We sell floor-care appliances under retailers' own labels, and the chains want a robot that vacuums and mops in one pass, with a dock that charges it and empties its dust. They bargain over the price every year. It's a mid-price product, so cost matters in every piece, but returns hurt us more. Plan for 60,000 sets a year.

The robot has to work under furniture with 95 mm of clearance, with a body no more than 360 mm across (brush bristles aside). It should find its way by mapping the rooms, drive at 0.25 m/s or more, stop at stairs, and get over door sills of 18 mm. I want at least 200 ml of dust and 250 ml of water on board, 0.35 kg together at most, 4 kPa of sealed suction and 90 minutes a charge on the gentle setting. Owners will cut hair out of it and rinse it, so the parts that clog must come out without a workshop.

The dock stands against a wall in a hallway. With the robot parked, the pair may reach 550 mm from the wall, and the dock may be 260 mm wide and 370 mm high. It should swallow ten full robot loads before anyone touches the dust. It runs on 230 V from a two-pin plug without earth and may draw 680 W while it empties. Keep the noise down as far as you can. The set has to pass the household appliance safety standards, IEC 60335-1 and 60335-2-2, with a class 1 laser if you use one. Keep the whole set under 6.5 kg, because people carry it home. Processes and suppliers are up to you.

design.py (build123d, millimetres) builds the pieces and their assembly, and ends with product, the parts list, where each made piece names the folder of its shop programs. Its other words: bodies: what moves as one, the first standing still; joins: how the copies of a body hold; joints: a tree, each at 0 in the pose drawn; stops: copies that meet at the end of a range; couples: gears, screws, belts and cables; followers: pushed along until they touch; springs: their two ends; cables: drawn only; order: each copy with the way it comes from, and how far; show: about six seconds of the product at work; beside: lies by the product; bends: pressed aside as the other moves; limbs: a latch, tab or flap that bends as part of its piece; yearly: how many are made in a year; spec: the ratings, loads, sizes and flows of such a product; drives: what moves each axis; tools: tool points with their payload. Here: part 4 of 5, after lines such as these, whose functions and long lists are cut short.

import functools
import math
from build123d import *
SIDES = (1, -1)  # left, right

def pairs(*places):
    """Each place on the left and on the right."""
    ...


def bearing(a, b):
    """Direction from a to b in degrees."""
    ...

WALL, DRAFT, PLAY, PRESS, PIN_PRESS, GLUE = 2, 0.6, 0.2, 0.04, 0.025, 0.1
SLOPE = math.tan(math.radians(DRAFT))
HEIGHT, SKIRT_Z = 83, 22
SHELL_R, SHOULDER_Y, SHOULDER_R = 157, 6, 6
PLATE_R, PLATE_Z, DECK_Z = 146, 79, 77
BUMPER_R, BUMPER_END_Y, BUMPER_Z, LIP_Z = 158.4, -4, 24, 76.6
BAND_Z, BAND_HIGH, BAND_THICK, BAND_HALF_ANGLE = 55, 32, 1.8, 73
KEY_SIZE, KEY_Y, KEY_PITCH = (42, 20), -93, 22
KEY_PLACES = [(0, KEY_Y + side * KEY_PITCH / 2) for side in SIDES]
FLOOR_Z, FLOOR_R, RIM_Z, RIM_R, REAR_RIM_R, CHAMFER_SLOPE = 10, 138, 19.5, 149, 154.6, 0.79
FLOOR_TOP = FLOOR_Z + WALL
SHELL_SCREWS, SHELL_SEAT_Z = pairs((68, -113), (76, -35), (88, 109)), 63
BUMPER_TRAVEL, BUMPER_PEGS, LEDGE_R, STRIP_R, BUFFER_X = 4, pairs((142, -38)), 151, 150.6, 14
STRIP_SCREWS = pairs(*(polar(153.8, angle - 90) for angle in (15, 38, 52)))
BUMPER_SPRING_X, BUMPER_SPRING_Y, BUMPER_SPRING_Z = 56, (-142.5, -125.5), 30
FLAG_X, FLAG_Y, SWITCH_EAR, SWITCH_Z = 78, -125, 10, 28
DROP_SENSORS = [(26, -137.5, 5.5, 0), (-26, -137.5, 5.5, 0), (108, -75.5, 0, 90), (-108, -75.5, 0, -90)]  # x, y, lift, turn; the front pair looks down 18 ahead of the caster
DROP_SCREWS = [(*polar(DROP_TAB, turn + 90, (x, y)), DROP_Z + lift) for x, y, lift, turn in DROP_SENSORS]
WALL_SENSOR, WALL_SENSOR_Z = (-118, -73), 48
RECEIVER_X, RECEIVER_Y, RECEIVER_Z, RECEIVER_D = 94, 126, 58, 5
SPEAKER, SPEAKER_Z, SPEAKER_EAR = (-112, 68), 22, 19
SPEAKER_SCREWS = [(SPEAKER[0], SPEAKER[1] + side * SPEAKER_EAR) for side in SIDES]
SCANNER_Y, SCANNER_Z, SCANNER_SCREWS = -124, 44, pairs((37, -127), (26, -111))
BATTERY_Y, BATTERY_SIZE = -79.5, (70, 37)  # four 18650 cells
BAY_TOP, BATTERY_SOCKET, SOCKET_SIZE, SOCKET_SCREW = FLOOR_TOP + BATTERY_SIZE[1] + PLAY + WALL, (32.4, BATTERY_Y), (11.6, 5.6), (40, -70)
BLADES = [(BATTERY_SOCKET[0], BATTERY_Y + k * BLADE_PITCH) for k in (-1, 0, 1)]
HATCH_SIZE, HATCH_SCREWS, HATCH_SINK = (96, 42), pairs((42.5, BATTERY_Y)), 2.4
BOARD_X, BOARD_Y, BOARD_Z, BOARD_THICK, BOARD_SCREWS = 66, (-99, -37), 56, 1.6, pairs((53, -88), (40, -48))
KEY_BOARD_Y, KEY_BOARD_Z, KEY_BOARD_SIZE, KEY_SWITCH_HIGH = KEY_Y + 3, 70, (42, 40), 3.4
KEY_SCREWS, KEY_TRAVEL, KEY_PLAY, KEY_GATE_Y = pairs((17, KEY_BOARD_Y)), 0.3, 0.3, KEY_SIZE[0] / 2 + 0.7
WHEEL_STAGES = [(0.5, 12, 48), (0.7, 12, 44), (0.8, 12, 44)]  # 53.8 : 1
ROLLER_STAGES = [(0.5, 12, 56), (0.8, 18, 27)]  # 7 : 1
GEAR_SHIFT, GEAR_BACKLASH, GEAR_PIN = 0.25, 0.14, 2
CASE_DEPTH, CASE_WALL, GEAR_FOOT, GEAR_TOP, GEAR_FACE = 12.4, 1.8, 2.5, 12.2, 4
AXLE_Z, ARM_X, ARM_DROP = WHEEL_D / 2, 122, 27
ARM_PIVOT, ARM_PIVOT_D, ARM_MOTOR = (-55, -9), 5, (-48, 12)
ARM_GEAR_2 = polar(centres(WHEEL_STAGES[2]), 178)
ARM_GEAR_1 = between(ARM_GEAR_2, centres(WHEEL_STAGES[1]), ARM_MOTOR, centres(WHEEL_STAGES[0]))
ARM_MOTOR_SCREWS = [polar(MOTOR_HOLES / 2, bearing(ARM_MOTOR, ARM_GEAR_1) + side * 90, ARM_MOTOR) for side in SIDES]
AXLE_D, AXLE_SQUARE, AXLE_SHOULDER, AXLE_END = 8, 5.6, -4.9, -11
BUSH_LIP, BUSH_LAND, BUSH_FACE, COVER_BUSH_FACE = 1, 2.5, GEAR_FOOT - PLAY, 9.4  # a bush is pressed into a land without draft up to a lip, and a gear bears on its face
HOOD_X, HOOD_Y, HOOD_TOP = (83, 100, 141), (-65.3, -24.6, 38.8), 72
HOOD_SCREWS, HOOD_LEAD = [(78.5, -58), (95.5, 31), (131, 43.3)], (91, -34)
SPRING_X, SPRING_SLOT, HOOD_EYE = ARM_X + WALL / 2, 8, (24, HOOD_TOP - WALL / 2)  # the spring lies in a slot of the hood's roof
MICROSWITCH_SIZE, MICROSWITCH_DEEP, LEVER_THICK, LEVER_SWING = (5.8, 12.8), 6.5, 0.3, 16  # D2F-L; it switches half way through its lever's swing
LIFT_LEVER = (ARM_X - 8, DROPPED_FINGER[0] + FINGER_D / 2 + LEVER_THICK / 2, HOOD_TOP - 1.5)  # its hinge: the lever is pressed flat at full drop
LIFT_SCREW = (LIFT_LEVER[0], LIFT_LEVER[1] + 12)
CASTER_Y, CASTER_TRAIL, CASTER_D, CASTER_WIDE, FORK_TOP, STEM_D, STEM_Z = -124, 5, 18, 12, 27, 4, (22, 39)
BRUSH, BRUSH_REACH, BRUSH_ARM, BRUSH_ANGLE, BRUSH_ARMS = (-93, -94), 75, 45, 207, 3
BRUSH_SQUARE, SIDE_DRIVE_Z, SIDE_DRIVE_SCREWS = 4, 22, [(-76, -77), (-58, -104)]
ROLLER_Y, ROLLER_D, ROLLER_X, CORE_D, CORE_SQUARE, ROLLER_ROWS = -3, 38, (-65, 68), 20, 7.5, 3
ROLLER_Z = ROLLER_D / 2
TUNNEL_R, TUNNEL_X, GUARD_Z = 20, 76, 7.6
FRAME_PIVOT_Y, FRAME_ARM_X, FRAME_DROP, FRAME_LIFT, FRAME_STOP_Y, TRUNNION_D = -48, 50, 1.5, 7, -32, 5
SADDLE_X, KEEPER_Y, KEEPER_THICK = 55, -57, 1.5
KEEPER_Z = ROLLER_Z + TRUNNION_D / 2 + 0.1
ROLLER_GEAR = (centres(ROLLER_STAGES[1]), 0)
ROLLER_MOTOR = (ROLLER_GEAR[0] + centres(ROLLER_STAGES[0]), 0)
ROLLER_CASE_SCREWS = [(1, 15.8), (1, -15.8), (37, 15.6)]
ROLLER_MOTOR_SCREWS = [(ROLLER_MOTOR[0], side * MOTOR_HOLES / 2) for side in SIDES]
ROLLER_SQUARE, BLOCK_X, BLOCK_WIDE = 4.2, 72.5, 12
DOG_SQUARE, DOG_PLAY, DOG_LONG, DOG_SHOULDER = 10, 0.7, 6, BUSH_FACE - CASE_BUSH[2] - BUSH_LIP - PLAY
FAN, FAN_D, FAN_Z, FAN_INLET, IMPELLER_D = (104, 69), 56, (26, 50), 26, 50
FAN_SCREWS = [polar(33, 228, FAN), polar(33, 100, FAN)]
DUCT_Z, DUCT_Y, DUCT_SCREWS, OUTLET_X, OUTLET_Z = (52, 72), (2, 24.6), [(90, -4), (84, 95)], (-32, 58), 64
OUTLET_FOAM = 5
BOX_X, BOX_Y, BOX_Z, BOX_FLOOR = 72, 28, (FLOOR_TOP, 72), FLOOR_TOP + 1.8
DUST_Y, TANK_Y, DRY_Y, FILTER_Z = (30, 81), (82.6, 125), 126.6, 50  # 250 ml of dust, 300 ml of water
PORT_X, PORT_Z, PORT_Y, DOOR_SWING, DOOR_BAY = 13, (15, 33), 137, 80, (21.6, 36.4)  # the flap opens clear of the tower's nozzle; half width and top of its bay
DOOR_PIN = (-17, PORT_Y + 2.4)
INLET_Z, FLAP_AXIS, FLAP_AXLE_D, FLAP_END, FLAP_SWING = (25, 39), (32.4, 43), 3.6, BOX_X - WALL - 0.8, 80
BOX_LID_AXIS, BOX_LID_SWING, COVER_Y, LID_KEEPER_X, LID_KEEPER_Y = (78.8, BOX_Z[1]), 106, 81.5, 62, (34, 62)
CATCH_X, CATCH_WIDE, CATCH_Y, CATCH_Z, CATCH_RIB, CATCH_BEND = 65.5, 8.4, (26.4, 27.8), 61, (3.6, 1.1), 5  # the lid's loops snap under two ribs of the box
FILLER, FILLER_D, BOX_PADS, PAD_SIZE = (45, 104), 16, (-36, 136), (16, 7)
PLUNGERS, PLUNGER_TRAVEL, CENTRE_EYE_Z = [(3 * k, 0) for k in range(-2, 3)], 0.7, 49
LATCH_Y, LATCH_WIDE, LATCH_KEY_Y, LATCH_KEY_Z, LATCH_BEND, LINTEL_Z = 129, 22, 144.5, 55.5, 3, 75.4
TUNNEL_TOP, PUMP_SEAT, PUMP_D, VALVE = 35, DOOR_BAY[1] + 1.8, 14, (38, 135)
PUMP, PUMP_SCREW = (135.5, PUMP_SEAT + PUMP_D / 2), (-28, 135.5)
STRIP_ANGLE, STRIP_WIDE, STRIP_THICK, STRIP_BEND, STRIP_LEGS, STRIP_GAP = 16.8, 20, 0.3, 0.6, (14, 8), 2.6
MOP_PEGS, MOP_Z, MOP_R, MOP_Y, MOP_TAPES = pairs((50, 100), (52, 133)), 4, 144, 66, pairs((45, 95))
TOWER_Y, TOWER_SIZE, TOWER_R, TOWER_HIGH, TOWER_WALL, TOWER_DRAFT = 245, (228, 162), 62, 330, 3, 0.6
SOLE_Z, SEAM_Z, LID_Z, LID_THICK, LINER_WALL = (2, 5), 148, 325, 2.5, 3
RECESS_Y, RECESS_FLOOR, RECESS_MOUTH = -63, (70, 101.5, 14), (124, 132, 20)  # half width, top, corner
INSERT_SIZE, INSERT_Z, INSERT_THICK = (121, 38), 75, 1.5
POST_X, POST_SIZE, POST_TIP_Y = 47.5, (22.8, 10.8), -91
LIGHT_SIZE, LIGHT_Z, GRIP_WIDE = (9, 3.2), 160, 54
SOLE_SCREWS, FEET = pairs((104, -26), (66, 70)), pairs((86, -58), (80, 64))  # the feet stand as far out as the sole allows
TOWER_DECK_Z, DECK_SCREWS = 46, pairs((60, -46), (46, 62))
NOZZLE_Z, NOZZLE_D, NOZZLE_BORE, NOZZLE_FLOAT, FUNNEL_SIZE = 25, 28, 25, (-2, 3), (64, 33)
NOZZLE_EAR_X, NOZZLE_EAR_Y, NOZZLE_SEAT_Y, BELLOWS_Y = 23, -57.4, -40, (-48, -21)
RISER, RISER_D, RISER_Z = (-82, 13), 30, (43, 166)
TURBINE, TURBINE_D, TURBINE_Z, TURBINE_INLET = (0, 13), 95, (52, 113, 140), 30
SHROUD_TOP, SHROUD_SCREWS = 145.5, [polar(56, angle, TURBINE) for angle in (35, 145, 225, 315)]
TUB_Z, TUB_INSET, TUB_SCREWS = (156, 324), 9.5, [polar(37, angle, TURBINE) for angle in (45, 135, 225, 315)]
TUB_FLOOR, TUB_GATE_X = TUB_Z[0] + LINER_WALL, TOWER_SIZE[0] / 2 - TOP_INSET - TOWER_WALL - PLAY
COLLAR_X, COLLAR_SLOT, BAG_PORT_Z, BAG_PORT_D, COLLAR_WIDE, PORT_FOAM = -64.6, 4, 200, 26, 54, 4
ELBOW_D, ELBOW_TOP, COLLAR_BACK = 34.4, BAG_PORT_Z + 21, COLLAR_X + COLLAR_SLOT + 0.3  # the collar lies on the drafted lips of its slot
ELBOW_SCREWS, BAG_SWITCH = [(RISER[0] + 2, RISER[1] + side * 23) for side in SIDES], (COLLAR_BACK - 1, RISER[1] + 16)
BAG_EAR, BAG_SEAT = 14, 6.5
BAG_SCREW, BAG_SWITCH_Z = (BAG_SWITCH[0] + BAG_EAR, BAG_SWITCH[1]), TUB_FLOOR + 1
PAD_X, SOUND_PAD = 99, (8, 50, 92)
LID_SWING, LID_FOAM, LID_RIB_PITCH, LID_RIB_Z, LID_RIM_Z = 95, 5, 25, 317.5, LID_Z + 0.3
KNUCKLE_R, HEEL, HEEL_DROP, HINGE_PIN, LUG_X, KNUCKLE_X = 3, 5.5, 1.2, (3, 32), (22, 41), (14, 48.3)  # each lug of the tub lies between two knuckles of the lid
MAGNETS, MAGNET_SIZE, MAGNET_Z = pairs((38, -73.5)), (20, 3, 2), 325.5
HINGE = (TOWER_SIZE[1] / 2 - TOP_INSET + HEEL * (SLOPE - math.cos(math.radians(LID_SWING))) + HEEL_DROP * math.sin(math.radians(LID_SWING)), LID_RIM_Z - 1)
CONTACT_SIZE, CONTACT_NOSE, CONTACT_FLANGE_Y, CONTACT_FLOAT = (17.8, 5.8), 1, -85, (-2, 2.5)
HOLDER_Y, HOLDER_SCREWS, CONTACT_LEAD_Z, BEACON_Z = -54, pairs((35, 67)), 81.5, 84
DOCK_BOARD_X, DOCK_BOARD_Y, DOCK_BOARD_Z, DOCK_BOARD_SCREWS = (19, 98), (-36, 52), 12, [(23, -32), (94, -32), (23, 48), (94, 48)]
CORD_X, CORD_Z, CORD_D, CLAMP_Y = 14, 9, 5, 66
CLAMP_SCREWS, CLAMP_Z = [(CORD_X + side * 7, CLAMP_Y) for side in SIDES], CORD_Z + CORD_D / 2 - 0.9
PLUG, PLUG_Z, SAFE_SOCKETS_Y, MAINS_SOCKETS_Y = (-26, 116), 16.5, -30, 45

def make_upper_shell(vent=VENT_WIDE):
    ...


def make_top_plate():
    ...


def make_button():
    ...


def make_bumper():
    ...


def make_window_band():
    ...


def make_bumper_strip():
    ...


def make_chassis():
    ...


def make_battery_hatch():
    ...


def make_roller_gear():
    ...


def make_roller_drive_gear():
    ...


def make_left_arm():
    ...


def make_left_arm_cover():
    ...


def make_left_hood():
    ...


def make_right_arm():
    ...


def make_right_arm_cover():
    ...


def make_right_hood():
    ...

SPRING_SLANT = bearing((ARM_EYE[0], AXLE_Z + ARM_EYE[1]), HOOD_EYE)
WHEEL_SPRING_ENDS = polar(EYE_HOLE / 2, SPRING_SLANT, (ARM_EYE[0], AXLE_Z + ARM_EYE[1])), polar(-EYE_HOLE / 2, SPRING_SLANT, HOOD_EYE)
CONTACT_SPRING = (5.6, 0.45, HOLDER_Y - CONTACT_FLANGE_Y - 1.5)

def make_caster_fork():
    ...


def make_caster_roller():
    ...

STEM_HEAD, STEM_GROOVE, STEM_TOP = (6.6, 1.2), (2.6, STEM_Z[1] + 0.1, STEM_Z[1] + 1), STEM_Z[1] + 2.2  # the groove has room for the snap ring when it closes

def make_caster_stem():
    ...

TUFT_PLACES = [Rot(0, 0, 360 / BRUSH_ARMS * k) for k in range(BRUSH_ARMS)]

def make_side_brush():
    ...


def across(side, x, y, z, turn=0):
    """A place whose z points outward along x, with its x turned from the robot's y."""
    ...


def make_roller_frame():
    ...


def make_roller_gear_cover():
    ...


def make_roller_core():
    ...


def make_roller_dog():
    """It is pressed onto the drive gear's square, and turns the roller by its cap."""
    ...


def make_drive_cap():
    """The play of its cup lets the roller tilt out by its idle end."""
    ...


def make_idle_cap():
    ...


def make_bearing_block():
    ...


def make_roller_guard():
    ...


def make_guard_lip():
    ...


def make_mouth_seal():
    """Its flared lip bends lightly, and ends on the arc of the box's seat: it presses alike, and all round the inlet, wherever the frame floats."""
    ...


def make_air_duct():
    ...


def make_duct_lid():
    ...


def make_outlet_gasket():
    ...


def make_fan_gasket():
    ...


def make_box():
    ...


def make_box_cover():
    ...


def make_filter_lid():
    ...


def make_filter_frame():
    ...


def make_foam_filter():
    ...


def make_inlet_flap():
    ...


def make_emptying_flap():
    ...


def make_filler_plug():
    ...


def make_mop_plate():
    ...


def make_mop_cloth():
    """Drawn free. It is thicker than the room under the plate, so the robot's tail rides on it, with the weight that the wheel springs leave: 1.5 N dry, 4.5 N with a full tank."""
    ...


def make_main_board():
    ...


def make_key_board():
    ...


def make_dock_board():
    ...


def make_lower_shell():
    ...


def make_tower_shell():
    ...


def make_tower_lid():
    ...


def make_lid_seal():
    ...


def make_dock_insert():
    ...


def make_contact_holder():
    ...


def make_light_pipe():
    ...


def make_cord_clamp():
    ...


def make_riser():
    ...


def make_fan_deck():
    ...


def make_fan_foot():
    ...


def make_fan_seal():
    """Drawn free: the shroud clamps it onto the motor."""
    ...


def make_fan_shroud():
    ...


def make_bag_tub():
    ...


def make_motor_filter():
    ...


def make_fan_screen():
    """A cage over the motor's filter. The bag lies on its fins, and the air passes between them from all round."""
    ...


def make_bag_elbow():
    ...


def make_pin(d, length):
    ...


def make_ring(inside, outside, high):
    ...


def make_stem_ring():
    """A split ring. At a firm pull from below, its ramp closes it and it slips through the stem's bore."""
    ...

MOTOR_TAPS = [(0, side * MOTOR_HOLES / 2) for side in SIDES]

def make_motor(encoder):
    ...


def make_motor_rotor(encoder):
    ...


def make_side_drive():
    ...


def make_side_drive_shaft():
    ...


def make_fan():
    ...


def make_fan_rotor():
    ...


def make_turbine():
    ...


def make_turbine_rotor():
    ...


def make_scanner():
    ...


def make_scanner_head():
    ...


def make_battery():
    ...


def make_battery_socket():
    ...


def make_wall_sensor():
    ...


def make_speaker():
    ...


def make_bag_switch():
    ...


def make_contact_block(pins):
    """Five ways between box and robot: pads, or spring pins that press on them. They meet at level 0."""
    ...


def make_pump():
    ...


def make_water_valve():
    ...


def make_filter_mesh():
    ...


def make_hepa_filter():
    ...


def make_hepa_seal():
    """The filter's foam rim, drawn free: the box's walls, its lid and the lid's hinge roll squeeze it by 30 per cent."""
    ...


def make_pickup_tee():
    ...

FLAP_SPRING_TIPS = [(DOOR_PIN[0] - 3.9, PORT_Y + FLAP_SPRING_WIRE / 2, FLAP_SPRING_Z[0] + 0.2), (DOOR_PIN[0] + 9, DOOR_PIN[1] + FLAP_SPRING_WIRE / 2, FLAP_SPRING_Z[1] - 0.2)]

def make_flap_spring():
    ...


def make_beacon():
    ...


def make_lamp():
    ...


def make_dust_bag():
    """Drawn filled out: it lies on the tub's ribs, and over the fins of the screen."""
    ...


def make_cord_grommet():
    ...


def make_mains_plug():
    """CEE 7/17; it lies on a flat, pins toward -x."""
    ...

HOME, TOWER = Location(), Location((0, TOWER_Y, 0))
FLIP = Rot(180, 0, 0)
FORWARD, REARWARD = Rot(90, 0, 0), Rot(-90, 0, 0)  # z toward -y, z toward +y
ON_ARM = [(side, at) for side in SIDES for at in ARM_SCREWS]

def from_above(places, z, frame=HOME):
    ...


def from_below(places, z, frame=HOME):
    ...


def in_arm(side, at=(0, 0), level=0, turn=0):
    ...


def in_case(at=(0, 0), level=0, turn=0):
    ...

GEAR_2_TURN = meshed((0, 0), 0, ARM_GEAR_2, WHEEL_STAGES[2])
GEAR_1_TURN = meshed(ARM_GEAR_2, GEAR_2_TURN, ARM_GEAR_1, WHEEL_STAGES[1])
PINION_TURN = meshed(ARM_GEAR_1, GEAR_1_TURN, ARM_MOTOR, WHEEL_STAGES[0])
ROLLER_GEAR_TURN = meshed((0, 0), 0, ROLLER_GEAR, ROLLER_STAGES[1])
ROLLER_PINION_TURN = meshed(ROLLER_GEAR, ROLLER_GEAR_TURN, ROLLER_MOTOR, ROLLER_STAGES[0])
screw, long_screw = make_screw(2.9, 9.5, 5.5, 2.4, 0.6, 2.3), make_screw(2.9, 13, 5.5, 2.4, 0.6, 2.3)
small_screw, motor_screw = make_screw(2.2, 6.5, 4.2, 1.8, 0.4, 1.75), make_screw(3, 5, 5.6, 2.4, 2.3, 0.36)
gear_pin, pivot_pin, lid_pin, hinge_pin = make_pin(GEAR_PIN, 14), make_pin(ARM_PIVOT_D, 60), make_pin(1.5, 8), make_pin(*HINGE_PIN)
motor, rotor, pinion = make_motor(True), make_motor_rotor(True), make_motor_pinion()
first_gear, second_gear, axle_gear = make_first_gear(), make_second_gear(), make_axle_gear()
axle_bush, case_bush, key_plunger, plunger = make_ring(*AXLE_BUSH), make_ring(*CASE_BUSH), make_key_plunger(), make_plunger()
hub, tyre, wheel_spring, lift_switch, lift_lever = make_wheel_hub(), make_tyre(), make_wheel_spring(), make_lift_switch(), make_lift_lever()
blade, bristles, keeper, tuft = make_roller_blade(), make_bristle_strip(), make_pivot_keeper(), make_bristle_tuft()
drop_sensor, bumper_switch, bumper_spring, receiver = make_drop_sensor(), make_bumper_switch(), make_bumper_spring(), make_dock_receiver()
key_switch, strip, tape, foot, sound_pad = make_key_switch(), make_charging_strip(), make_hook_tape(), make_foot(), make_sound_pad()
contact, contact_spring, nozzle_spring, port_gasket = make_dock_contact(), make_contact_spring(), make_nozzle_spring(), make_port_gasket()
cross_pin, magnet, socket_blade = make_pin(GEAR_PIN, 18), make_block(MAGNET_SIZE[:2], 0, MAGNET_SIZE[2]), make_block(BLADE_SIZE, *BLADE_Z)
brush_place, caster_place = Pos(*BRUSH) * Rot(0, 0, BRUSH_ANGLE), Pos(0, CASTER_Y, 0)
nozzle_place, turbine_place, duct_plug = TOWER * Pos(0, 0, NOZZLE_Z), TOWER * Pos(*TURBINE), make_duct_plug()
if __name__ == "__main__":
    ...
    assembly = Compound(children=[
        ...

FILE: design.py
        TOWER * Pos(0, 0, DOCK_BOARD_Z) * make_dock_board(),  # Dock board-1
        *[place * screw for place in from_above(DOCK_BOARD_SCREWS, DOCK_BOARD_Z + BOARD_THICK, TOWER)],  # Dock board screw
        TOWER * make_cord_grommet(),  # Cord grommet-1
        TOWER * Pos(CORD_X, CLAMP_Y, CLAMP_Z) * make_cord_clamp(),  # Cord clamp-1
        *[place * screw for place in from_above(CLAMP_SCREWS, CLAMP_Z + TOWER_WALL, TOWER)],  # Clamp screw
        TOWER * Pos(*PLUG) * make_mains_plug(),  # Mains plug-1
        TOWER * make_lower_shell(),  # Lower shell-1
        *[place * screw for place in from_below(SOLE_SCREWS, SOLE_Z[0] + 0.9, TOWER)],  # Sole screw
        TOWER * make_fan_deck(),  # Fan deck-1
        turbine_place * make_fan_foot(),  # Fan foot-1
        turbine_place * make_turbine(),  # Turbine-1
        turbine_place * make_turbine_rotor(),  # Turbine rotor-1
        turbine_place * make_fan_seal(),  # Fan seal-1
        TOWER * make_fan_shroud(),  # Fan shroud-1
        *[place * screw for place in from_below(SHROUD_SCREWS, TOWER_DECK_Z, TOWER)],  # Shroud screw
        *[place * screw for place in from_above(DECK_SCREWS, TOWER_DECK_Z + TOWER_WALL, TOWER)],  # Deck screw
        *[across(side, PAD_X, TOWER_Y, TOWER_DECK_Z + TOWER_WALL + SOUND_PAD[2] / 2) * sound_pad for side in SIDES],  # Sound pad
        TOWER * Pos(*RISER, RISER_Z[0]) * make_riser(),  # Riser-1
        TOWER * make_dock_insert(),  # Dock insert-1
        *[TOWER * Pos(side * POST_X, 0, INSERT_Z) * contact for side in SIDES],  # Dock contact
        *[TOWER * Pos(side * POST_X, HOLDER_Y, INSERT_Z) * FORWARD * contact_spring for side in SIDES],  # Contact spring
        TOWER * make_contact_holder(),  # Contact holder-1
        TOWER * make_beacon(),  # Beacon-1
        *[TOWER * Pos(x, HOLDER_Y + WALL, z) * REARWARD * small_screw for x, z in HOLDER_SCREWS],  # Holder screw
        TOWER * make_tower_shell(),  # Tower shell-1
        TOWER * Pos(0, 0, LIGHT_Z) * make_light_pipe(),  # Light pipe-1
        TOWER * Pos(0, 0, LIGHT_Z) * make_lamp(),  # Lamp-1
        TOWER * make_bag_tub(),  # Bag tub-1
        TOWER * Pos(*BAG_SWITCH, BAG_SWITCH_Z) * Rot(0, 180, 0) * make_bag_switch(),  # Bag switch-1
        TOWER * Pos(*BAG_SCREW, BAG_SWITCH_Z - BAG_SEAT) * small_screw,  # Bag switch screw-1
        TOWER * Pos(*RISER, TUB_Z[0]) * FLIP * port_gasket,  # Port gasket-1
        TOWER * Pos(COLLAR_X - SLOPE * (BAG_PORT_Z - TUB_FLOOR), RISER[1], BAG_PORT_Z) * Rot(0, 90 - DRAFT, 0) * port_gasket,  # Port gasket-2
        *[place * magnet for z in (MAGNET_Z - MAGNET_SIZE[2], MAGNET_Z) for place in from_above(MAGNETS, z, TOWER)],  # Magnet
        turbine_place * Pos(0, 0, TUB_FLOOR) * make_motor_filter(),  # Motor filter-1
        turbine_place * make_fan_screen(),  # Fan screen-1
        *[place * long_screw for place in from_above(TUB_SCREWS, TUB_FLOOR + WALL, TOWER)],  # Tub screw
        TOWER * make_bag_elbow(),  # Bag elbow-1
        *[place * screw for place in from_above(ELBOW_SCREWS, TUB_FLOOR + WALL, TOWER)],  # Elbow screw
        TOWER * make_dust_bag(),  # Dust bag-1
        TOWER * make_tower_lid(),  # Tower lid-1
        TOWER * Pos(0, 0, TOWER_HIGH - LID_THICK - LID_FOAM) * make_lid_seal(),  # Lid seal-1
        *[across(side, KNUCKLE_X[1] - HINGE_PIN[1], TOWER_Y + HINGE[0], HINGE[1]) * hinge_pin for side in SIDES],  # Hinge pin
        HOME * make_chassis(),  # Chassis-1
        *[Pos(x, y, lift) * Rot(0, 0, turn) * drop_sensor for x, y, lift, turn in DROP_SENSORS],  # Drop sensor
        *[Pos(x, y, z + WALL) * small_screw for x, y, z in DROP_SCREWS],  # Drop sensor screw
        *[Pos(side * FLAG_X, FLAG_Y) * bumper_switch for side in SIDES],  # Bumper switch
        *[place * small_screw for place in from_above(pairs((FLAG_X, FLAG_Y + SWITCH_EAR)), SWITCH_Z + WALL)],  # Switch screw
        Pos(*WALL_SENSOR, WALL_SENSOR_Z) * make_wall_sensor(),  # Wall sensor-1
        Pos(*WALL_SENSOR, WALL_SENSOR_Z + WALL) * screw,  # Wall sensor screw-1
        Pos(*SPEAKER, SPEAKER_Z) * make_speaker(),  # Speaker-1
        *[place * small_screw for place in from_above(SPEAKER_SCREWS, SPEAKER_Z + WALL)],  # Speaker screw
        caster_place * make_caster_fork(),  # Caster fork-1
        caster_place * make_caster_stem(),  # Caster stem-1
        caster_place * Pos(0, 0, STEM_GROOVE[1]) * make_stem_ring(),  # Stem ring-1
        across(1, -9, CASTER_Y + CASTER_TRAIL, CASTER_D / 2) * cross_pin,  # Caster pin-1
        across(1, 0, CASTER_Y + CASTER_TRAIL, CASTER_D / 2) * make_caster_roller(),  # Caster roller-1
        HOME * make_side_drive(),  # Side drive-1
        brush_place * make_side_drive_shaft(),  # Side drive shaft-1
        *[place * screw for place in from_above(SIDE_DRIVE_SCREWS, SIDE_DRIVE_Z + WALL)],  # Side drive screw
        brush_place * make_side_brush(),  # Side brush-1
        *[brush_place * place * tuft for place in TUFT_PLACES],  # Bristle tuft
        Pos(*BRUSH, 9) * FLIP * small_screw,  # Brush screw-1
        HOME * make_left_hood(),  # Left hood-1
        HOME * make_right_hood(),  # Right hood-1
        *[place * screw for place in from_above(pairs(*HOOD_SCREWS), RIM_Z + WALL)],  # Hood screw
        *[place * lift_switch for place in from_above(pairs(LIFT_LEVER[:2]), LIFT_LEVER[2])],  # Lift switch
        *[place * lift_lever for place in from_above(pairs(LIFT_LEVER[:2]), LIFT_LEVER[2])],  # Lift lever
        *[place * small_screw for place in from_above(pairs(LIFT_SCREW), HOOD_TOP + WALL)],  # Lift switch screw
        *[across(side, HOOD_X[0] - 1.5, ARM_PIVOT[0], AXLE_Z + ARM_PIVOT[1]) * pivot_pin for side in SIDES],  # Arm pivot
        in_arm(1) * make_left_arm(),  # Left arm-1
        in_arm(-1) * make_right_arm(),  # Right arm-1
        in_arm(1) * make_left_arm_cover(),  # Left arm cover-1
        in_arm(-1) * make_right_arm_cover(),  # Right arm cover-1
        *[in_arm(side, at, CASE_DEPTH + WALL) * small_screw for side, at in ON_ARM],  # Arm screw
        *[in_arm(side, ARM_MOTOR, 0, bearing(ARM_MOTOR, ARM_GEAR_1)) * motor for side in SIDES],  # Wheel motor
        *[in_arm(side, ARM_MOTOR) * rotor for side in SIDES],  # Wheel motor rotor
        *[in_arm(side, at, WALL) * motor_screw for side in SIDES for at in ARM_MOTOR_SCREWS],  # Motor screw
        *[in_arm(side, ARM_MOTOR, GEAR_FOOT - 0.3, PINION_TURN) * pinion for side in SIDES],  # Motor pinion
        *[in_arm(side, at) * gear_pin for side in SIDES for at in (ARM_GEAR_1, ARM_GEAR_2)],  # Gear pin
        *[in_arm(side, ARM_GEAR_1, 0, GEAR_1_TURN) * first_gear for side in SIDES],  # First gear
        *[in_arm(side, ARM_GEAR_2, 0, GEAR_2_TURN) * second_gear for side in SIDES],  # Second gear
        *[in_arm(side, level=BUSH_FACE) * FLIP * axle_bush for side in SIDES],  # Axle bush
        *[in_arm(side, level=COVER_BUSH_FACE) * case_bush for side in SIDES],  # Case bush
        *[in_arm(side) * axle_gear for side in SIDES],  # Axle gear
        *[in_arm(side) * hub for side in SIDES],  # Wheel hub
        *[in_arm(side) * tyre for side in SIDES],  # Tyre
        *[in_arm(side, level=AXLE_END - WALL) * FLIP * screw for side in SIDES],  # Hub screw
        *[Pos(side * SPRING_X, *WHEEL_SPRING_ENDS[0]) * Rot(SPRING_SLANT - 90, 0, 0) * wheel_spring for side in SIDES],  # Wheel spring
        HOME * make_roller_frame(),  # Roller frame-1
        *[place * keeper for place in from_above(pairs((SADDLE_X, KEEPER_Y)), KEEPER_Z)],  # Pivot keeper
        *[place * screw for place in from_above(pairs((SADDLE_X, KEEPER_Y)), KEEPER_Z + KEEPER_THICK)],  # Keeper screw
        in_case(ROLLER_MOTOR) * make_motor(False),  # Roller motor-1
        in_case(ROLLER_MOTOR) * make_motor_rotor(False),  # Roller motor rotor-1
        *[in_case(at, WALL) * motor_screw for at in ROLLER_MOTOR_SCREWS],  # Motor screw
        in_case(ROLLER_MOTOR, GEAR_FOOT - 0.3, ROLLER_PINION_TURN) * pinion,  # Motor pinion-3
        in_case(ROLLER_GEAR) * gear_pin,  # Gear pin-5
        in_case(ROLLER_GEAR, 0, ROLLER_GEAR_TURN) * make_roller_gear(),  # Roller gear-1
        in_case() * make_roller_drive_gear(),  # Roller drive gear-1
        in_case(level=CASE_DEPTH) * case_bush,  # Case bush-3
        in_case(level=BUSH_FACE) * FLIP * case_bush,  # Case bush-4
        in_case(level=DOG_SHOULDER) * FLIP * make_roller_dog(),  # Roller dog-1
        in_case() * make_roller_gear_cover(),  # Roller gear cover-1
        *[in_case(at, CASE_DEPTH + WALL) * small_screw for at in ROLLER_CASE_SCREWS],  # Case screw
        across(1, ROLLER_X[0], ROLLER_Y, ROLLER_Z) * make_roller_core(),  # Roller core-1
        *[across(1, ROLLER_X[0], ROLLER_Y, ROLLER_Z, 360 / ROLLER_ROWS * k) * blade for k in range(ROLLER_ROWS)],  # Roller blade
        *[across(1, ROLLER_X[0], ROLLER_Y, ROLLER_Z, 360 / ROLLER_ROWS * (k + 0.5)) * bristles for k in range(ROLLER_ROWS)],  # Bristle strip
        across(1, ROLLER_X[0], ROLLER_Y, ROLLER_Z) * make_drive_cap(),  # Drive cap-1
        across(-1, -ROLLER_X[1], ROLLER_Y, ROLLER_Z) * make_idle_cap(),  # Idle cap-1
        across(1, ROLLER_X[1] - 8, ROLLER_Y, ROLLER_Z) * make_pin(3, 16),  # Roller pin-1
        across(1, BLOCK_X, ROLLER_Y, ROLLER_Z) * make_ring(3, 4.3, 3),  # Bearing inner ring-1
        across(1, BLOCK_X, ROLLER_Y, ROLLER_Z) * make_ring(4.4, 7, 3),  # Bearing outer ring-1
        HOME * make_bearing_block(),  # Bearing block-1
        HOME * make_roller_guard(),  # Roller guard-1
        across(1, ROLLER_X[0], ROLLER_Y + 16.5, GUARD_Z - WALL) * make_guard_lip(),  # Guard lip-1
        HOME * make_mouth_seal(),  # Mouth seal-1
        HOME * make_fan(),  # Fan-1
        Pos(*FAN) * make_fan_rotor(),  # Fan rotor-1
        *[place * screw for place in from_above(FAN_SCREWS, FAN_Z[0] + WALL)],  # Fan screw
        Pos(*FAN, DUCT_Z[0] - 3) * make_fan_gasket(),  # Fan gasket-1
        HOME * make_air_duct(),  # Air duct-1
        HOME * make_duct_lid(),  # Duct lid-1
        Pos(0, DUCT_Y[1] - PLAY + OUTLET_FOAM, 0) * FORWARD * make_outlet_gasket(),  # Outlet gasket-1
        *[place * screw for place in from_above(DUCT_SCREWS, DUCT_Z[0] + WALL)],  # Duct screw
        HOME * make_scanner(),  # Scanner-1
        Pos(0, SCANNER_Y, 0) * make_scanner_head(),  # Scanner head-1
        *[place * screw for place in from_above(SCANNER_SCREWS, SCANNER_Z + WALL)],  # Scanner screw
        Pos(0, 0, BOARD_Z) * make_main_board(),  # Main board-1
        *[place * screw for place in from_above(BOARD_SCREWS, BOARD_Z + BOARD_THICK)],  # Board screw
        HOME * make_battery_socket(),  # Battery socket-1
        *[Pos(*at) * socket_blade for at in BLADES],  # Socket blade
        Pos(*SOCKET_SCREW, BAY_TOP + WALL) * small_screw,  # Socket screw-1
        HOME * make_battery(),  # Battery-1
        Pos(0, BATTERY_Y, FLOOR_Z) * make_battery_hatch(),  # Battery hatch-1
        *[place * screw for place in from_below(HATCH_SCREWS, FLOOR_Z + HATCH_SINK)],  # Hatch screw
        HOME * make_upper_shell(),  # Upper shell-1
        *[place * screw for place in from_below(SHELL_SCREWS, SHELL_SEAT_Z)],  # Shell screw
        *[Pos(side * RECEIVER_X, 0, RECEIVER_Z) * receiver for side in SIDES],  # Dock receiver
        Pos(*BOX_PADS, BOX_Z[1] + WALL) * make_contact_block(True),  # Spring pins-1
        *[place * plunger for place in from_above(PLUNGERS, BOX_Z[1] + WALL, Pos(*BOX_PADS))],  # Plunger
        Pos(0, 0, KEY_BOARD_Z) * make_key_board(),  # Key board-1
        *[place * key_switch for place in from_above(KEY_PLACES, KEY_BOARD_Z + BOARD_THICK)],  # Key switch
        *[place * key_plunger for place in from_above(KEY_PLACES, KEY_BOARD_Z + BOARD_THICK)],  # Key plunger
        *[place * small_screw for place in from_below(KEY_SCREWS, KEY_BOARD_Z)],  # Key board screw
        Pos(0, KEY_Y, 0) * make_button(),  # Button-1
        HOME * make_top_plate(),  # Top plate-1
        HOME * make_bumper(),  # Bumper-1
        HOME * make_window_band(),  # Window band-1
        HOME * make_bumper_strip(),  # Bumper strip-1
        *[place * small_screw for place in from_below(STRIP_SCREWS, SKIRT_Z)],  # Strip screw
        *[Pos(side * BUMPER_SPRING_X, BUMPER_SPRING_Y[0], BUMPER_SPRING_Z) * REARWARD * bumper_spring for side in SIDES],  # Bumper spring
        HOME * make_box(),  # Box-1
        HOME * make_box_cover(),  # Box cover-1
        Pos(*BOX_PADS, BOX_Z[1] + WALL) * make_contact_block(False),  # Contact pads-1
        Pos(*FILLER, BOX_Z[1] + WALL) * make_filler_plug(),  # Filler plug-1
        *[Rot(0, 0, side * STRIP_ANGLE) * Pos(0, SHELL_R, BOX_Z[1]) * strip for side in SIDES],  # Charging strip
        HOME * make_pump(),  # Pump-1
        Pos(*PUMP_SCREW, PUMP_SEAT + WALL) * small_screw,  # Pump screw-1
        Pos(*VALVE) * make_water_valve(),  # Water valve-1
        HOME * make_pickup_tee(),  # Pickup tee-1
        HOME * make_emptying_flap(),  # Emptying flap-1
        HOME * make_flap_spring(),  # Flap spring-1
        Pos(*DOOR_PIN, BOX_Z[0]) * make_pin(GEAR_PIN, 26),  # Flap pin-1
        Pos(0, SHELL_R - RECEIVER_Y - 0.6, CENTRE_EYE_Z) * receiver,  # Dock receiver-3
        HOME * make_inlet_flap(),  # Inlet flap-1
        HOME * make_filter_frame(),  # Filter frame-1
        Pos(0, 0, FILTER_Z + WALL) * make_filter_mesh(),  # Filter mesh-1
        Pos(0, 0, FILTER_Z + WALL + 0.3) * make_foam_filter(),  # Foam filter-1
        HOME * make_hepa_filter(),  # HEPA filter-1
        HOME * make_hepa_seal(),  # HEPA seal-1
        HOME * make_filter_lid(),  # Filter lid-1
        *[across(side, BOX_X - 8.3, *at) * lid_pin for at in (BOX_LID_AXIS, FLAP_AXIS) for side in SIDES],  # Lid pin
        HOME * make_mop_plate(),  # Mop plate-1
        *[place * tape for place in from_above(MOP_TAPES, MOP_Z - 1)],  # Hook tape
        HOME * make_mop_cloth(),  # Mop cloth-1
    ])


# Product

WHITE, GREY, BLACK, NATURAL = "#f4f4f4 plastic", "#9a9da1 plastic", "#17181a plastic", "#e9e6dc plastic"
MADE = [  # material, finish, pieces
    ("ABS", WHITE, "Upper shell, Top plate, Button, Bumper, Bumper strip, Box cover, Tower shell, Tower lid"),
    ("ABS V0", WHITE, "Lower shell, Sole"),
    ("ABS", "#e4e5e7 plastic", "Chassis, Battery hatch, Box, Mop plate"),
    ("ABS", GREY, "Left hood, Right hood, Left arm, Right arm, Left arm cover, Right arm cover, Wheel hub, Roller frame, Roller gear cover, Roller guard, "
                  "Bearing block, Air duct, Duct lid, Filter lid, Filter frame, Inlet flap, Emptying flap, Floor duct, Riser, Bag tub, Bag elbow, Fan screen"),
    ("ABS", BLACK, "Roller core, Nozzle pipe, Contact holder"),
    ("ABS V0", BLACK, "Fan deck, Fan shroud, Cord clamp"),
    ("PC", "#0b0b0d plastic", "Window band, Dock insert"),
    ("PC", "clear", "Light pipe"),
    ("acetal (POM)", NATURAL, "Motor pinion, Second gear, Roller drive gear, Drive cap, Idle cap, Caster fork"),
    ("PA6", NATURAL, "First gear, Axle gear, Roller gear, Roller dog, Caster roller"),
    ("TPU", "#e6e6e6 plastic", "Side brush"),
    ("TPU", "black rubber", "Tyre"),
    ("rubber EPDM", "black rubber", "Roller blade, Guard lip, Funnel, Fan foot, Fan seal, Duct plug"),
    ("silicone", "grey rubber", "Mouth seal, Filler plug, Bellows"),
    ("foam", "black foam", "Outlet gasket, Fan gasket, Port gasket, Foam filter, Motor filter, Lid seal, Sound pad"),
    ("fabric", "#b9bcc0 fabric", "Mop cloth"),
    ("spring steel", "steel", "Wheel spring, Bumper spring, Nozzle spring, Contact spring"),
    ("cold-heading steel C10C", "nickel", "Caster stem"),
    ("galvanised steel DX51D", "zinc steel", "Pivot keeper"),
    ("phosphor bronze", "nickel", "Charging strip"),
    ("zinc", "nickel", "Dock contact"),
    ("FR4", "green plastic", "Main board, Key board, Dock board"),
]
STANDARD = {
    "TAPPING 2.9x9.5": "Floor duct screw, Dock board screw, Clamp screw, Sole screw, Shroud screw, Deck screw, Elbow screw, Wall sensor screw, Side drive screw, "
                       "Hood screw, Hub screw, Keeper screw, Fan screw, Duct screw, Scanner screw, Board screw, Hatch screw, Shell screw",
    "TAPPING 2.9x13": "Tub screw",
    "TAPPING 2.2x6.5": "Holder screw, Drop sensor screw, Switch screw, Speaker screw, Brush screw, Arm screw, Case screw, Key board screw, Strip screw, Pump screw, "
                       "Lift switch screw, Bag switch screw, Socket screw",
    "ISO7045 M3x5": "Motor screw",  # with a patch of thread locker
    "FOOT 12x2": "Foot", "BEARING 683": "Bearing inner ring, Bearing outer ring",
}

UNITS = [  # as sold; then each part's name, material, finish and grams
    ("DC motor 370, 14.4 V 6 W 4500 rpm, with knurled shaft and Hall encoder", ("Wheel motor", "steel", "zinc steel", 51), ("Wheel motor rotor", "steel", "steel", 3)),
    ("DC motor 370, 14.4 V 12 W 9100 rpm, with knurled shaft", ("Roller motor", "steel", "zinc steel", 53), ("Roller motor rotor", "steel", "steel", 1)),
    ("DC gear motor 14.4 V 2 W 160 rpm", ("Side drive", "ABS", BLACK, 42), ("Side drive shaft", "acetal (POM)", NATURAL, 3)),
    ("brushless fan motor with blower, 14.4 V 40 W 33000 rpm, 5 kPa sealed, with its driver", ("Fan", "ABS", BLACK, 75), ("Fan rotor", "PC", BLACK, 20)),
    ("laser scanner module 5 V 1.5 W class 1 with its motor", ("Scanner", "ABS", BLACK, 45), ("Scanner head", "ABS", BLACK, 25)),
    ("vacuum motor 230 V 650 W at most, class II with thermal cut-out", ("Turbine", "steel", "zinc steel", 850), ("Turbine rotor", "steel", "aluminium", 100)),
    ("Li-ion battery pack 14.4 V 2600 mAh, 4 x 18650, with protection board, thermistor and blade receptacle", ("Battery", "PVC", "#2a5db0 plastic", 200)),
    ("blade connector for a battery pack, 3 ways 7 A", ("Battery socket", "PA6", BLACK, 0.5), ("Socket blade", "brass C260", "gold", 0.1)),
    ("infrared drop sensor 3.3 V", ("Drop sensor", "PC", BLACK, 2)),
    ("slotted light barrier 3.3 V", ("Bumper switch", "PC", BLACK, 1)),
    ("infrared distance sensor 3.3 V", ("Wall sensor", "PC", BLACK, 2)),
    ("infrared receiver 38 kHz, 3.3 to 5 V", ("Dock receiver", "PC", BLACK, 0.5)),
    ("infrared beacon board, 4 LEDs 3 mm 940 nm 20 mA with a common anode", ("Beacon", "FR4", BLACK, 4)),
    ("LED 3 mm white 20 mA", ("Lamp", "PC", "clear", 0.2)),
    ("speaker 30 mm 8 ohm 1 W", ("Speaker", "steel", BLACK, 9)),
    ("lever microswitch D2F-L 30 V 2 A on an end bracket", ("Lift switch", "PA6", BLACK, 0.7), ("Lift lever", "stainless steel 304", "steel", 0.1)),
    ("lever microswitch D2F-L 30 V 2 A on a screw bracket", ("Bag switch", "PA6", BLACK, 0.8)),
    ("tactile switch 6 x 6 SMD", ("Key switch", "PA6", BLACK, 0.2), ("Key plunger", "PA6", BLACK, 0.1)),
    ("spring pin connector, 5 ways 2 A", ("Spring pins", "PA6", BLACK, 0.8), ("Plunger", "brass C360", "gold", 0.05)),
    ("contact pad block, 5 ways 2 A", ("Contact pads", "PA6", BLACK, 1)),
    ("diaphragm water pump 5 V 0.5 W", ("Pump", "ABS", BLACK, 14)),
    ("check valve 4 mm", ("Water valve", "ABS", NATURAL, 0.5)),
    ("nylon filter mesh 100 um", ("Filter mesh", "fabric", "white fabric", 1)),
    ("hose tee 2 mm with a wall block", ("Pickup tee", "ABS", NATURAL, 0.1)),
    ("pleated HEPA filter cartridge with foam rim", ("HEPA filter", "paper", "white fabric", 14), ("HEPA seal", "foam", "black foam", 1)),
    ("neodymium block magnet N45 20 x 3 x 2", ("Magnet", "steel", "nickel", 0.9)),
    ("fleece dust bag 3 l with card collar", ("Dust bag", "fabric", "white fabric", 25)),
    ("nylon bristle tuft", ("Bristle tuft", "PA6", "#c9cacc plastic", 0.3)),
    ("nylon strip brush with T foot", ("Bristle strip", "PA6", GREY, 2)),
    ("self-adhesive hook tape 25 mm", ("Hook tape", "fabric", "white fabric", 1)),
    ("torsion spring 0.35 x 3.1, 14 turns, preloaded 90 degrees", ("Flap spring", "stainless steel 304", "steel", 0.1)),
    ("plain bush ISO 2795 8 x 11 x 6, oiled", ("Axle bush", "sintered bronze", "bronze", 1.8)),
    ("plain bush ISO 2795 6 x 9 x 4, oiled", ("Case bush", "sintered bronze", "bronze", 0.9)),
    ("gear shaft 2 x 14, knurled at one end", ("Gear pin", "stainless steel 420", "steel", 0.3)),
    ("knurled hinge pin 1.5 x 8", ("Lid pin", "stainless steel 304", "steel", 0.1)),
    ("knurled hinge pin 3 x 32", ("Hinge pin", "stainless steel 304", "steel", 1.8)),
    ("knurled hinge pin 2 x 18", ("Caster pin", "stainless steel 304", "steel", 0.4)),
    ("split snap ring 3.4 x 4.8 x 0.8, acetal", ("Stem ring", "acetal (POM)", NATURAL, 0.01)),
    ("knurled hinge pin 5 x 60", ("Arm pivot", "stainless steel 304", "steel", 9.2)),
    ("shaft 3 x 16, knurled at one end", ("Roller pin", "stainless steel 420", "steel", 0.9)),
    ("knurled hinge pin 2 x 26", ("Flap pin", "stainless steel 304", "steel", 0.6)),
    ("cord grommet 5 mm", ("Cord grommet", "rubber", "white rubber", 1)),
    ("mains plug CEE 7/17 250 V 16 A, moulded on its cord", ("Mains plug", "PVC", WHITE, 110)),
]
PIECES = {name: {"folder": name.lower().replace(" ", "_"), "material": material, "finish": finish} for material, finish, names in MADE for name in names.split(", ")}
PIECES |= {name: {"bought": bought} for bought, names in STANDARD.items() for name in names.split(", ")}
PIECES |= {name: {"bought": bought, "material": material, "finish": finish, "grams": grams} for bought, *parts in UNITS for name, material, finish, grams in parts}
for name in ("Wheel motor", "Roller motor"):
    PIECES[name]["threads"] = [{"male": False, "d": 3, "pitch": 0.5, "from": [*at, 0], "to": [*at, -4.5]} for at in MOTOR_TAPS]
for name in ("Bristle tuft", "Bristle strip", "Flap spring"):
    PIECES[name]["flexible"] = True


def copies(names):
    """Copies by name: "Fan" is Fan-1, "Tyre-2" itself, "Foot-1..4" a run, "@box" a group."""
    found = []
    for name in names.split(", "):
        piece, _, numbers = name.partition("-")
        first, _, last = (numbers or "1").partition("..")
        found += [name] if name[0] == "@" else [f"{piece}-{k}" for k in range(int(first), int(last or first) + 1)]
    return found


def joined(how, names, to):
    return [[copy, *copies(to), how] for copy in copies(names)]


def hinge(name, on, at, axis, **more):
    return {"name": name, "type": "hinge", "on": on, "moves": name, "at": list(at), "axis": axis, **more}


def slide(name, on, at, travel, axis=(0, 1, 0), **more):
    return {"name": name, "type": "slide", "on": on, "moves": name, "at": list(at), "axis": list(axis), "range": list(travel), **more}


def stop(joint, at, names):
    return {"joint": joint, "at": at, "between": copies(names)}


def geared(follows, drive, stage, names):
    return {"follows": follows, "drive": drive, "ratio": -stage[2] / stage[1], "between": copies(names)}


def drive(joint, names, rated, peak, rpm):
    return {"joint": joint, "by": copies(names), "rated": rated, "peak": peak, "speed": 6 * rpm}


def put(names, way=None, travel=30, **more):
    return {"put": copies(names), **({"from": way, "travel": travel} if way else {}), **more}


def group(name, *steps):
    return {"group": name, "steps": list(steps)}


def in_tower(x, y, z):
    return [x, TOWER_Y + y, z]


LEFT, RIGHT, REAR, FRONT, UP, DOWN = [1, 0, 0], [-1, 0, 0], [0, 1, 0], [0, -1, 0], [0, 0, 1], [0, 0, -1]
HANDS = [(1, 1, "left"), (2, -1, "right")]  # number of the copy, side, name
UNDOCKED = {"travel.slide": 300}

BODIES = {
    "tower": copies("Sole"),
    "turbine": copies("Turbine rotor"),
    "nozzle": copies("Nozzle pipe, Funnel"),
    "dust bag": copies("Dust bag"),
    "tower lid": copies("Tower lid, Lid seal, Hinge pin-1..2, Magnet-3..4"),
    "robot": copies("Chassis, Drop sensor-1..4, Drop sensor screw-1..4, Bumper switch-1..2, Switch screw-1..2, Wall sensor, Wall sensor screw, Speaker, Speaker screw-1..2, "
                    "Side drive, Side drive screw-1..2, Left hood, Right hood, Hood screw-1..6, Lift switch-1..2, Lift switch screw-1..2, Arm pivot-1..2, "
                    "Wheel spring-1..2, Battery socket, Socket blade-1..3, Socket screw, Pivot keeper-1..2, "
                    "Keeper screw-1..2, Fan, Fan screw-1..2, Fan gasket, Air duct, Duct lid, Outlet gasket, Duct screw-1..2, Scanner, Scanner screw-1..4, Main board, "
                    "Board screw-1..4, Battery, Battery hatch, Hatch screw-1..2, Upper shell, Shell screw-1..6, Dock receiver-1..2, Spring pins, Key board, "
                    "Key switch-1..2, Key board screw-1..2, Top plate, Bumper spring-1..2"),
    "button": copies("Button, Key plunger-1..2"),
    "plungers": copies("Plunger-1..5"),
    "bumper": copies("Bumper, Window band, Bumper strip, Strip screw-1..6"),
    "caster": copies("Caster fork, Caster stem, Stem ring, Caster pin"),
    "caster roller": copies("Caster roller"),
    "side brush": copies("Side drive shaft, Side brush, Bristle tuft-1..3, Brush screw"),
    "roller frame": copies("Roller frame, Roller motor, Motor screw-5..6, Gear pin-5, Roller gear cover, Case screw-1..3, Bearing outer ring, Bearing block, "
                           "Case bush-3..4, Roller guard, Guard lip, Mouth seal"),
    "roller": copies("Roller drive gear, Roller dog, Roller core, Roller blade-1..3, Bristle strip-1..3, Drive cap, Idle cap, Roller pin, Bearing inner ring"),
    "roller gear": copies("Roller gear"),
    "roller rotor": copies("Roller motor rotor, Motor pinion-3"),
    "fan": copies("Fan rotor"),
    "scanner": copies("Scanner head"),
    "box": copies("Box, Box cover, Contact pads, Filler plug, Charging strip-1..2, Pump, Pump screw, Water valve, Pickup tee, Dock receiver-3, Flap spring, Flap pin, Filter frame, Filter mesh, "
                  "Foam filter, HEPA filter, HEPA seal, Mop plate, Hook tape-1..2, Mop cloth"),
    "filter lid": copies("Filter lid, Lid pin-1..2"),
    "inlet flap": copies("Inlet flap, Lid pin-3..4"),
    "emptying flap": copies("Emptying flap"),
}
JOINS = [
    *joined("glue", "Foot-1..4", "Sole"), *joined("glue", "Sound pad-1..2", "Fan deck"), *joined("glue", "Dock insert", "Lower shell"),
    *joined("glue", "Lid seal", "Tower lid"), *joined("glue", "Window band", "Bumper"), *joined("glue", "Guard lip", "Roller guard"),
    *joined("glue", "Fan gasket, Outlet gasket", "Air duct"), *joined("glue", "Hook tape-1..2", "Mop plate"),
    *joined("sew", "Hook tape-1..2", "Mop cloth"),  # hook and loop: the cloth peels off
    *joined("glue", "Floor duct", "Sole"), *joined("glue", "Bag elbow", "Bag tub"),  # screwed, and bedded in sealant
    *joined("glue", "Port gasket, Magnet-1..2", "Bag tub"), *joined("glue", "Port gasket-2", "Bag elbow"), *joined("glue", "Magnet-3..4", "Tower lid"),
    *joined("glue", "Riser", "Floor duct"), *joined("glue", "Beacon", "Contact holder"), *joined("glue", "Lamp", "Light pipe"), *joined("glue", "Contact pads", "Box cover"),
    *joined("press", "Bellows", "Floor duct"), *joined("press", "Funnel", "Nozzle pipe"), *joined("press", "Duct plug-1..2", "Sole"),
    *joined("glue", "Light pipe", "Tower shell"), *joined("press", "Hinge pin-1..2", "Tower lid"),
    *joined("press", "Caster stem, Caster pin", "Caster fork"), *joined("press", "Gear pin-5, Case bush-4, Mouth seal", "Roller frame"),
    *joined("press", "Case bush-3", "Roller gear cover"), *joined("press", "Roller dog", "Roller drive gear"),
    *joined("press", "Motor pinion-3", "Roller motor rotor"), *joined("press", "Drive cap, Idle cap", "Roller core"),
    *joined("press", "Idle cap, Bearing inner ring", "Roller pin"), *joined("press", "Bearing outer ring", "Bearing block"),
    *joined("glue", "Dock receiver-1..2, Spring pins", "Upper shell"), *joined("press", "Filler plug", "Box cover"),
    *joined("glue", "Water valve, Pickup tee, Dock receiver-3", "Box"), *joined("press", "Flap pin", "Box"), *joined("press", "Lid pin-1..2", "Filter lid"),
    *joined("press", "Lid pin-3..4", "Inlet flap"), *joined("glue", "Filter mesh", "Filter frame"),
    *joined("snap", "Top plate", "Upper shell"), *joined("snap", "Mop plate", "Box"), *joined("snap", "Roller guard", "Roller frame"), *joined("snap", "Stem ring", "Caster stem"),
    *joined("weld", "Duct lid", "Air duct"), *joined("weld", "Box cover", "Box"),  # by ultrasound; the energy directors melt away and aren't drawn
    *joined("rests", "Button", "Key plunger"), *joined("rests", "Button", "Key plunger-2"), *joined("overmould", "Bristle tuft-1..3", "Side brush"), *joined("solder", "Key switch-1..2", "Key board"),
]
JOINTS = [
    {"name": "travel", "type": "turn-slide", "on": "tower", "moves": "robot", "at": [0, 0, 0], "axis": FRONT, "about": UP,
     "range": {"slide": [0, UNDOCKED["travel.slide"]], "turn": [-180, 180]}, "loose": True, "after": UNDOCKED},
    hinge("turbine", "tower", in_tower(*TURBINE, TURBINE_Z[1]), UP),
    hinge("tower lid", "tower", in_tower(0, *HINGE), RIGHT, range=[0, LID_SWING], holds_by="hand"),
    slide("nozzle", "tower", in_tower(0, RECESS_Y, NOZZLE_Z), NOZZLE_FLOAT, after=UNDOCKED),
    slide("dust bag", "tower", in_tower(COLLAR_BACK - 1, RISER[1], BAG_PORT_Z), (0, 170), UP, comes_out=True, holds_by="hand", after={"tower lid": LID_SWING}),
    slide("button", "robot", (0, KEY_Y, PLATE_Z), (-KEY_PLAY, KEY_TRAVEL), DOWN, holds_by=copies("Key switch, Key plunger")),
    slide("plungers", "robot", (*BOX_PADS, DECK_Z), (0, PLUNGER_TRAVEL), UP),  # drawn pressed to half of their stroke by the box
    slide("bumper", "robot", (0, -BUMPER_R, BAND_Z), (0, BUMPER_TRAVEL)),
    hinge("caster", "robot", (0, CASTER_Y, FORK_TOP), UP),
    hinge("caster roller", "caster", (0, CASTER_Y + CASTER_TRAIL, CASTER_D / 2), LEFT),
    hinge("side brush", "robot", (*BRUSH, SIDE_DRIVE_Z), UP),
    hinge("roller frame", "robot", (0, FRAME_PIVOT_Y, ROLLER_Z), LEFT, range=[-FRAME_DROP, FRAME_LIFT], holds_by="load", lifted=True),  # it floats on the floor; only its drop needs the robot lifted
    hinge("roller", "roller frame", (0, ROLLER_Y, ROLLER_Z), LEFT),
    hinge("roller gear", "roller frame", (-TUNNEL_X - GEAR_FOOT, ROLLER_Y, ROLLER_Z + ROLLER_GEAR[0]), LEFT),
    hinge("roller rotor", "roller frame", (-TUNNEL_X, ROLLER_Y, ROLLER_Z + ROLLER_MOTOR[0]), LEFT),
    hinge("fan", "robot", (*FAN, FAN_Z[0]), UP),
    hinge("scanner", "robot", (0, SCANNER_Y, SCANNER_Z + 3), UP),
    slide("box", "robot", (0, BOX_Y, FLOOR_TOP), (0, 135), comes_out=True, after=UNDOCKED | {"latch": LATCH_BEND}),
    hinge("filter lid", "box", (0, *BOX_LID_AXIS), RIGHT, range=[0, BOX_LID_SWING], holds_by=copies("Filter lid, Box"),
          after=UNDOCKED | {"latch": LATCH_BEND, "box": 135, "left catch": CATCH_BEND, "right catch": CATCH_BEND}),
    hinge("inlet flap", "box", (0, *FLAP_AXIS), LEFT, range=[0, FLAP_SWING], holds_by="load"),
    hinge("emptying flap", "box", (*DOOR_PIN, sum(PORT_Z) / 2), UP, range=[0, DOOR_SWING]),
]
STOPS = [
    stop("tower lid", 0, "Magnet-3, Magnet-1"), stop("tower lid", LID_SWING, "Tower lid, Tower shell"),
    stop("nozzle", NOZZLE_FLOAT[0], "Nozzle pipe, Lower shell"), stop("nozzle", NOZZLE_FLOAT[1], "Nozzle pipe, Sole"),
    stop("dust bag", 0, "Dust bag, Fan screen"), stop("button", -KEY_PLAY, "Button, Top plate"), stop("button", KEY_TRAVEL, "Key plunger, Key switch"),
    stop("plungers", 0, "Plunger, Contact pads"), stop("plungers", PLUNGER_TRAVEL, "Plunger, Spring pins"),
    stop("bumper", 0, "Bumper, Upper shell"), stop("bumper", BUMPER_TRAVEL, "Bumper, Upper shell"),
    stop("roller frame", -FRAME_DROP, "Roller frame, Chassis"), stop("roller frame", FRAME_LIFT, "Roller guard, Chassis"),
    stop("box", 0, "Box, Chassis"), stop("filter lid", BOX_LID_SWING, "Filter lid, Box cover"),
    stop("inlet flap", FLAP_SWING, "Inlet flap, Filter frame"), stop("emptying flap", 0, "Emptying flap, Box"), stop("emptying flap", DOOR_SWING, "Emptying flap, Box"),
]
COUPLES = [geared("roller gear", "roller", ROLLER_STAGES[1], "Roller gear, Roller drive gear"),
           geared("roller rotor", "roller gear", ROLLER_STAGES[0], "Motor pinion-3, Roller gear")]
SPRINGS = [{"copy": "Flap spring-1", "from": ["box", list(FLAP_SPRING_TIPS[0])], "to": ["emptying flap", list(FLAP_SPRING_TIPS[1])]}]
DRIVES = [drive("roller", "Roller motor, Roller motor rotor", 0.04, 0.15, 1300), drive("side brush", "Side drive, Side drive shaft", 0.03, 0.1, 160),
          drive("fan", "Fan, Fan rotor", 0.009, 0.018, 33000), drive("scanner", "Scanner, Scanner head", 0.004, 0.01, 360),
          drive("turbine", "Turbine, Turbine rotor", 0.125, 0.4, 30000)]
WHEEL_MODULES, FOLLOWERS = [], []

for k, side, hand in HANDS:
    arm, hood, pins = f"{hand.title()} arm", f"{hand.title()} hood", f"Gear pin-{2 * k - 1}..{2 * k}"
    motor_screws, arm_screws, out, inward = f"Motor screw-{2 * k - 1}..{2 * k}", f"Arm screw-{3 * k - 2}..{3 * k}", [side, 0, 0], [-side, 0, 0]
    axle = lambda at: (side * ARM_X, at[0], AXLE_Z + at[1])
    BODIES |= {f"{hand} arm": copies(f"{arm}, {arm} cover, {arm_screws}, Wheel motor-{k}, {motor_screws}, {pins}, Axle bush-{k}, Case bush-{k}"),
               f"{hand} wheel": copies(f"Axle gear-{k}, Wheel hub-{k}, Tyre-{k}, Hub screw-{k}"),
               f"{hand} second gear": copies(f"Second gear-{k}"), f"{hand} first gear": copies(f"First gear-{k}"),
               f"{hand} rotor": copies(f"Wheel motor rotor-{k}, Motor pinion-{k}"), f"{hand} lift lever": copies(f"Lift lever-{k}"), f"{hand} contact": copies(f"Dock contact-{k}")}
    JOINS += [*joined("press", f"{pins}, Axle bush-{k}", arm), *joined("press", f"Case bush-{k}", f"{arm} cover"), *joined("press", f"Arm pivot-{k}", hood),
              *joined("press", f"Motor pinion-{k}", f"Wheel motor rotor-{k}"), *joined("overmould", f"Tyre-{k}", f"Wheel hub-{k}")]
    JOINTS += [hinge(f"{hand} arm", "robot", axle(ARM_PIVOT), LEFT, range=[-ARM_DROP, 0], lifted=True),
               *(hinge(f"{hand} {name}", f"{hand} arm", axle(at), LEFT)
                 for name, at in (("wheel", (0, 0)), ("second gear", ARM_GEAR_2), ("first gear", ARM_GEAR_1), ("rotor", ARM_MOTOR))),
               hinge(f"{hand} lift lever", "robot", (side * LIFT_LEVER[0], *LIFT_LEVER[1:]), LEFT, range=[0, LEVER_SWING + 1]),
               slide(f"{hand} contact", "tower", in_tower(side * POST_X, POST_TIP_Y, INSERT_Z), CONTACT_FLOAT, after=UNDOCKED)]
    STOPS += [stop(f"{hand} arm", 0, f"{arm}, {hood}"), stop(f"{hand} arm", -ARM_DROP, f"{arm}, {hood}"),
              stop(f"{hand} contact", CONTACT_FLOAT[0], f"Dock contact-{k}, Dock insert"), stop(f"{hand} contact", CONTACT_FLOAT[1], f"Dock contact-{k}, Contact holder")]
    FOLLOWERS += [{"joint": f"{hand} lift lever", "between": copies(f"Lift lever-{k}, {arm}"), "toward": -1}]
    COUPLES += [geared(f"{hand} second gear", f"{hand} wheel", WHEEL_STAGES[2], f"Second gear-{k}, Axle gear-{k}"),
                geared(f"{hand} first gear", f"{hand} second gear", WHEEL_STAGES[1], f"First gear-{k}, Second gear-{k}"),
                geared(f"{hand} rotor", f"{hand} first gear", WHEEL_STAGES[0], f"Motor pinion-{k}, First gear-{k}")]
    SPRINGS += [{"copy": f"{name} spring-{k}", "from": list(start), "to": list(end)} for name, start, end in (
        ("Wheel", (f"{hand} arm", [side * SPRING_X, *WHEEL_SPRING_ENDS[0]]), ("robot", [side * SPRING_X, *WHEEL_SPRING_ENDS[1]])),
        ("Bumper", *((body, [side * BUMPER_SPRING_X, y, BUMPER_SPRING_Z]) for body, y in zip(("bumper", "robot"), BUMPER_SPRING_Y))),
        ("Nozzle", *((body, in_tower(side * NOZZLE_EAR_X, y, NOZZLE_Z)) for body, y in (("nozzle", NOZZLE_EAR_Y + WALL), ("tower", NOZZLE_SEAT_Y)))),
        ("Contact", *((body, in_tower(side * POST_X, y, INSERT_Z)) for body, y in (("tower", HOLDER_Y), (f"{hand} contact", HOLDER_Y - CONTACT_SPRING[2])))))]
    DRIVES += [drive(f"{hand} wheel", f"Wheel motor-{k}, Wheel motor rotor-{k}", 0.2, 0.7, 84)]
    WHEEL_MODULES += [
        group(f"{hand} wheel", put(f"Wheel hub-{k}"), put(f"Tyre-{k}", in_place="poured")),  # injection-moulded over the hub
        group(f"{hand} cover", put(f"{arm} cover"), put(f"Case bush-{k}", inward)),
        group(f"{hand} arm", put(arm), put(f"{pins}, Axle bush-{k}", out), put(f"Wheel motor-{k}, Wheel motor rotor-{k}", inward, 50), put(motor_screws, out), put(f"Motor pinion-{k}", out),
              put(f"First gear-{k}", out), put(f"Axle gear-{k}", out), put(f"Second gear-{k}", out), put(f"@{hand} cover", out), put(arm_screws, out),
              put(f"@{hand} wheel", inward, 60), put(f"Hub screw-{k}", inward)),
        group(f"{hand} module", put(hood), put(f"@{hand} arm", DOWN, 70), put(f"Arm pivot-{k}", out, 65), put(f"Lift switch-{k}, Lift lever-{k}", UP),
              put(f"Lift switch screw-{k}", UP), put(f"Wheel spring-{k}", UP))]

ORDER = [
    put("Sole"), put("Foot-1..4", DOWN), put("Duct plug-1..2", DOWN), put("Floor duct", UP, 50), put("Floor duct screw-1..3", DOWN),
    put("Bellows", FRONT, 70), put("Nozzle spring-1..2", UP), put("Nozzle pipe", FRONT, 40), put("Dock board", UP, 50), put("Dock board screw-1..4", UP),
    put("Cord grommet", UP), put("Mains plug", REAR), put("Cord clamp", UP), put("Clamp screw-1..2", UP), put("Lower shell", UP, 60), put("Sole screw-1..4", DOWN),
    put("Funnel", FRONT),
    group("turbine", put("Fan deck"), put("Fan foot", UP), put("Turbine, Turbine rotor", UP), put("Fan seal", UP), put("Fan shroud", UP, 110), put("Shroud screw-1..4", DOWN),
          put("Bag switch", UP), put("Bag switch screw", UP)),
    put("@turbine", UP, 110), put("Deck screw-1..4", UP, 110), put("Sound pad-1..2", UP, 110), put("Riser", UP, 110),
    group("contacts", put("Dock insert"), put("Dock contact-1..2", REAR, 45), put("Contact spring-1..2", REAR, 35)),
    group("beacon", put("Contact holder"), put("Beacon", REAR)),
    group("insert", put("@contacts"), put("@beacon", REAR), put("Holder screw-1..2", REAR)), put("@insert", FRONT, 40),
    # all leads are plugged in now, through the deck's windows; the lamp then goes into its pipe on its lead
    group("tower shell", put("Tower shell"), put("Light pipe", REAR)), put("@tower shell", UP), put("Lamp", path=[[0, 15, 0], [0, 0, 175]]),
    group("elbow", put("Bag elbow"), put("Port gasket-2", LEFT)),
    group("tub", put("Bag tub"), put("Port gasket", DOWN), put("Magnet-1..2", UP), put("@elbow", UP, 170), put("Elbow screw-1..2", UP, 170)),
    put("@tub", UP, 180), put("Motor filter", UP, 170), put("Fan screen", UP, 170), put("Tub screw-1..4", UP, 180), put("Dust bag", UP, 170),
    group("tower lid", put("Tower lid"), put("Lid seal, Magnet-3..4", DOWN)), put("@tower lid", UP), put("Hinge pin-1", LEFT, 100), put("Hinge pin-2", RIGHT, 100),
    *WHEEL_MODULES,
    group("caster", put("Caster fork"), put("Caster stem", DOWN, 40), put("Caster roller", DOWN), put("Caster pin", LEFT)),
    group("side brush", put("Bristle tuft-1..3"), put("Side brush", in_place="poured")),  # injection-moulded over the tufts
    group("bearing", put("Bearing block"), put("Bearing inner ring, Bearing outer ring", RIGHT)),
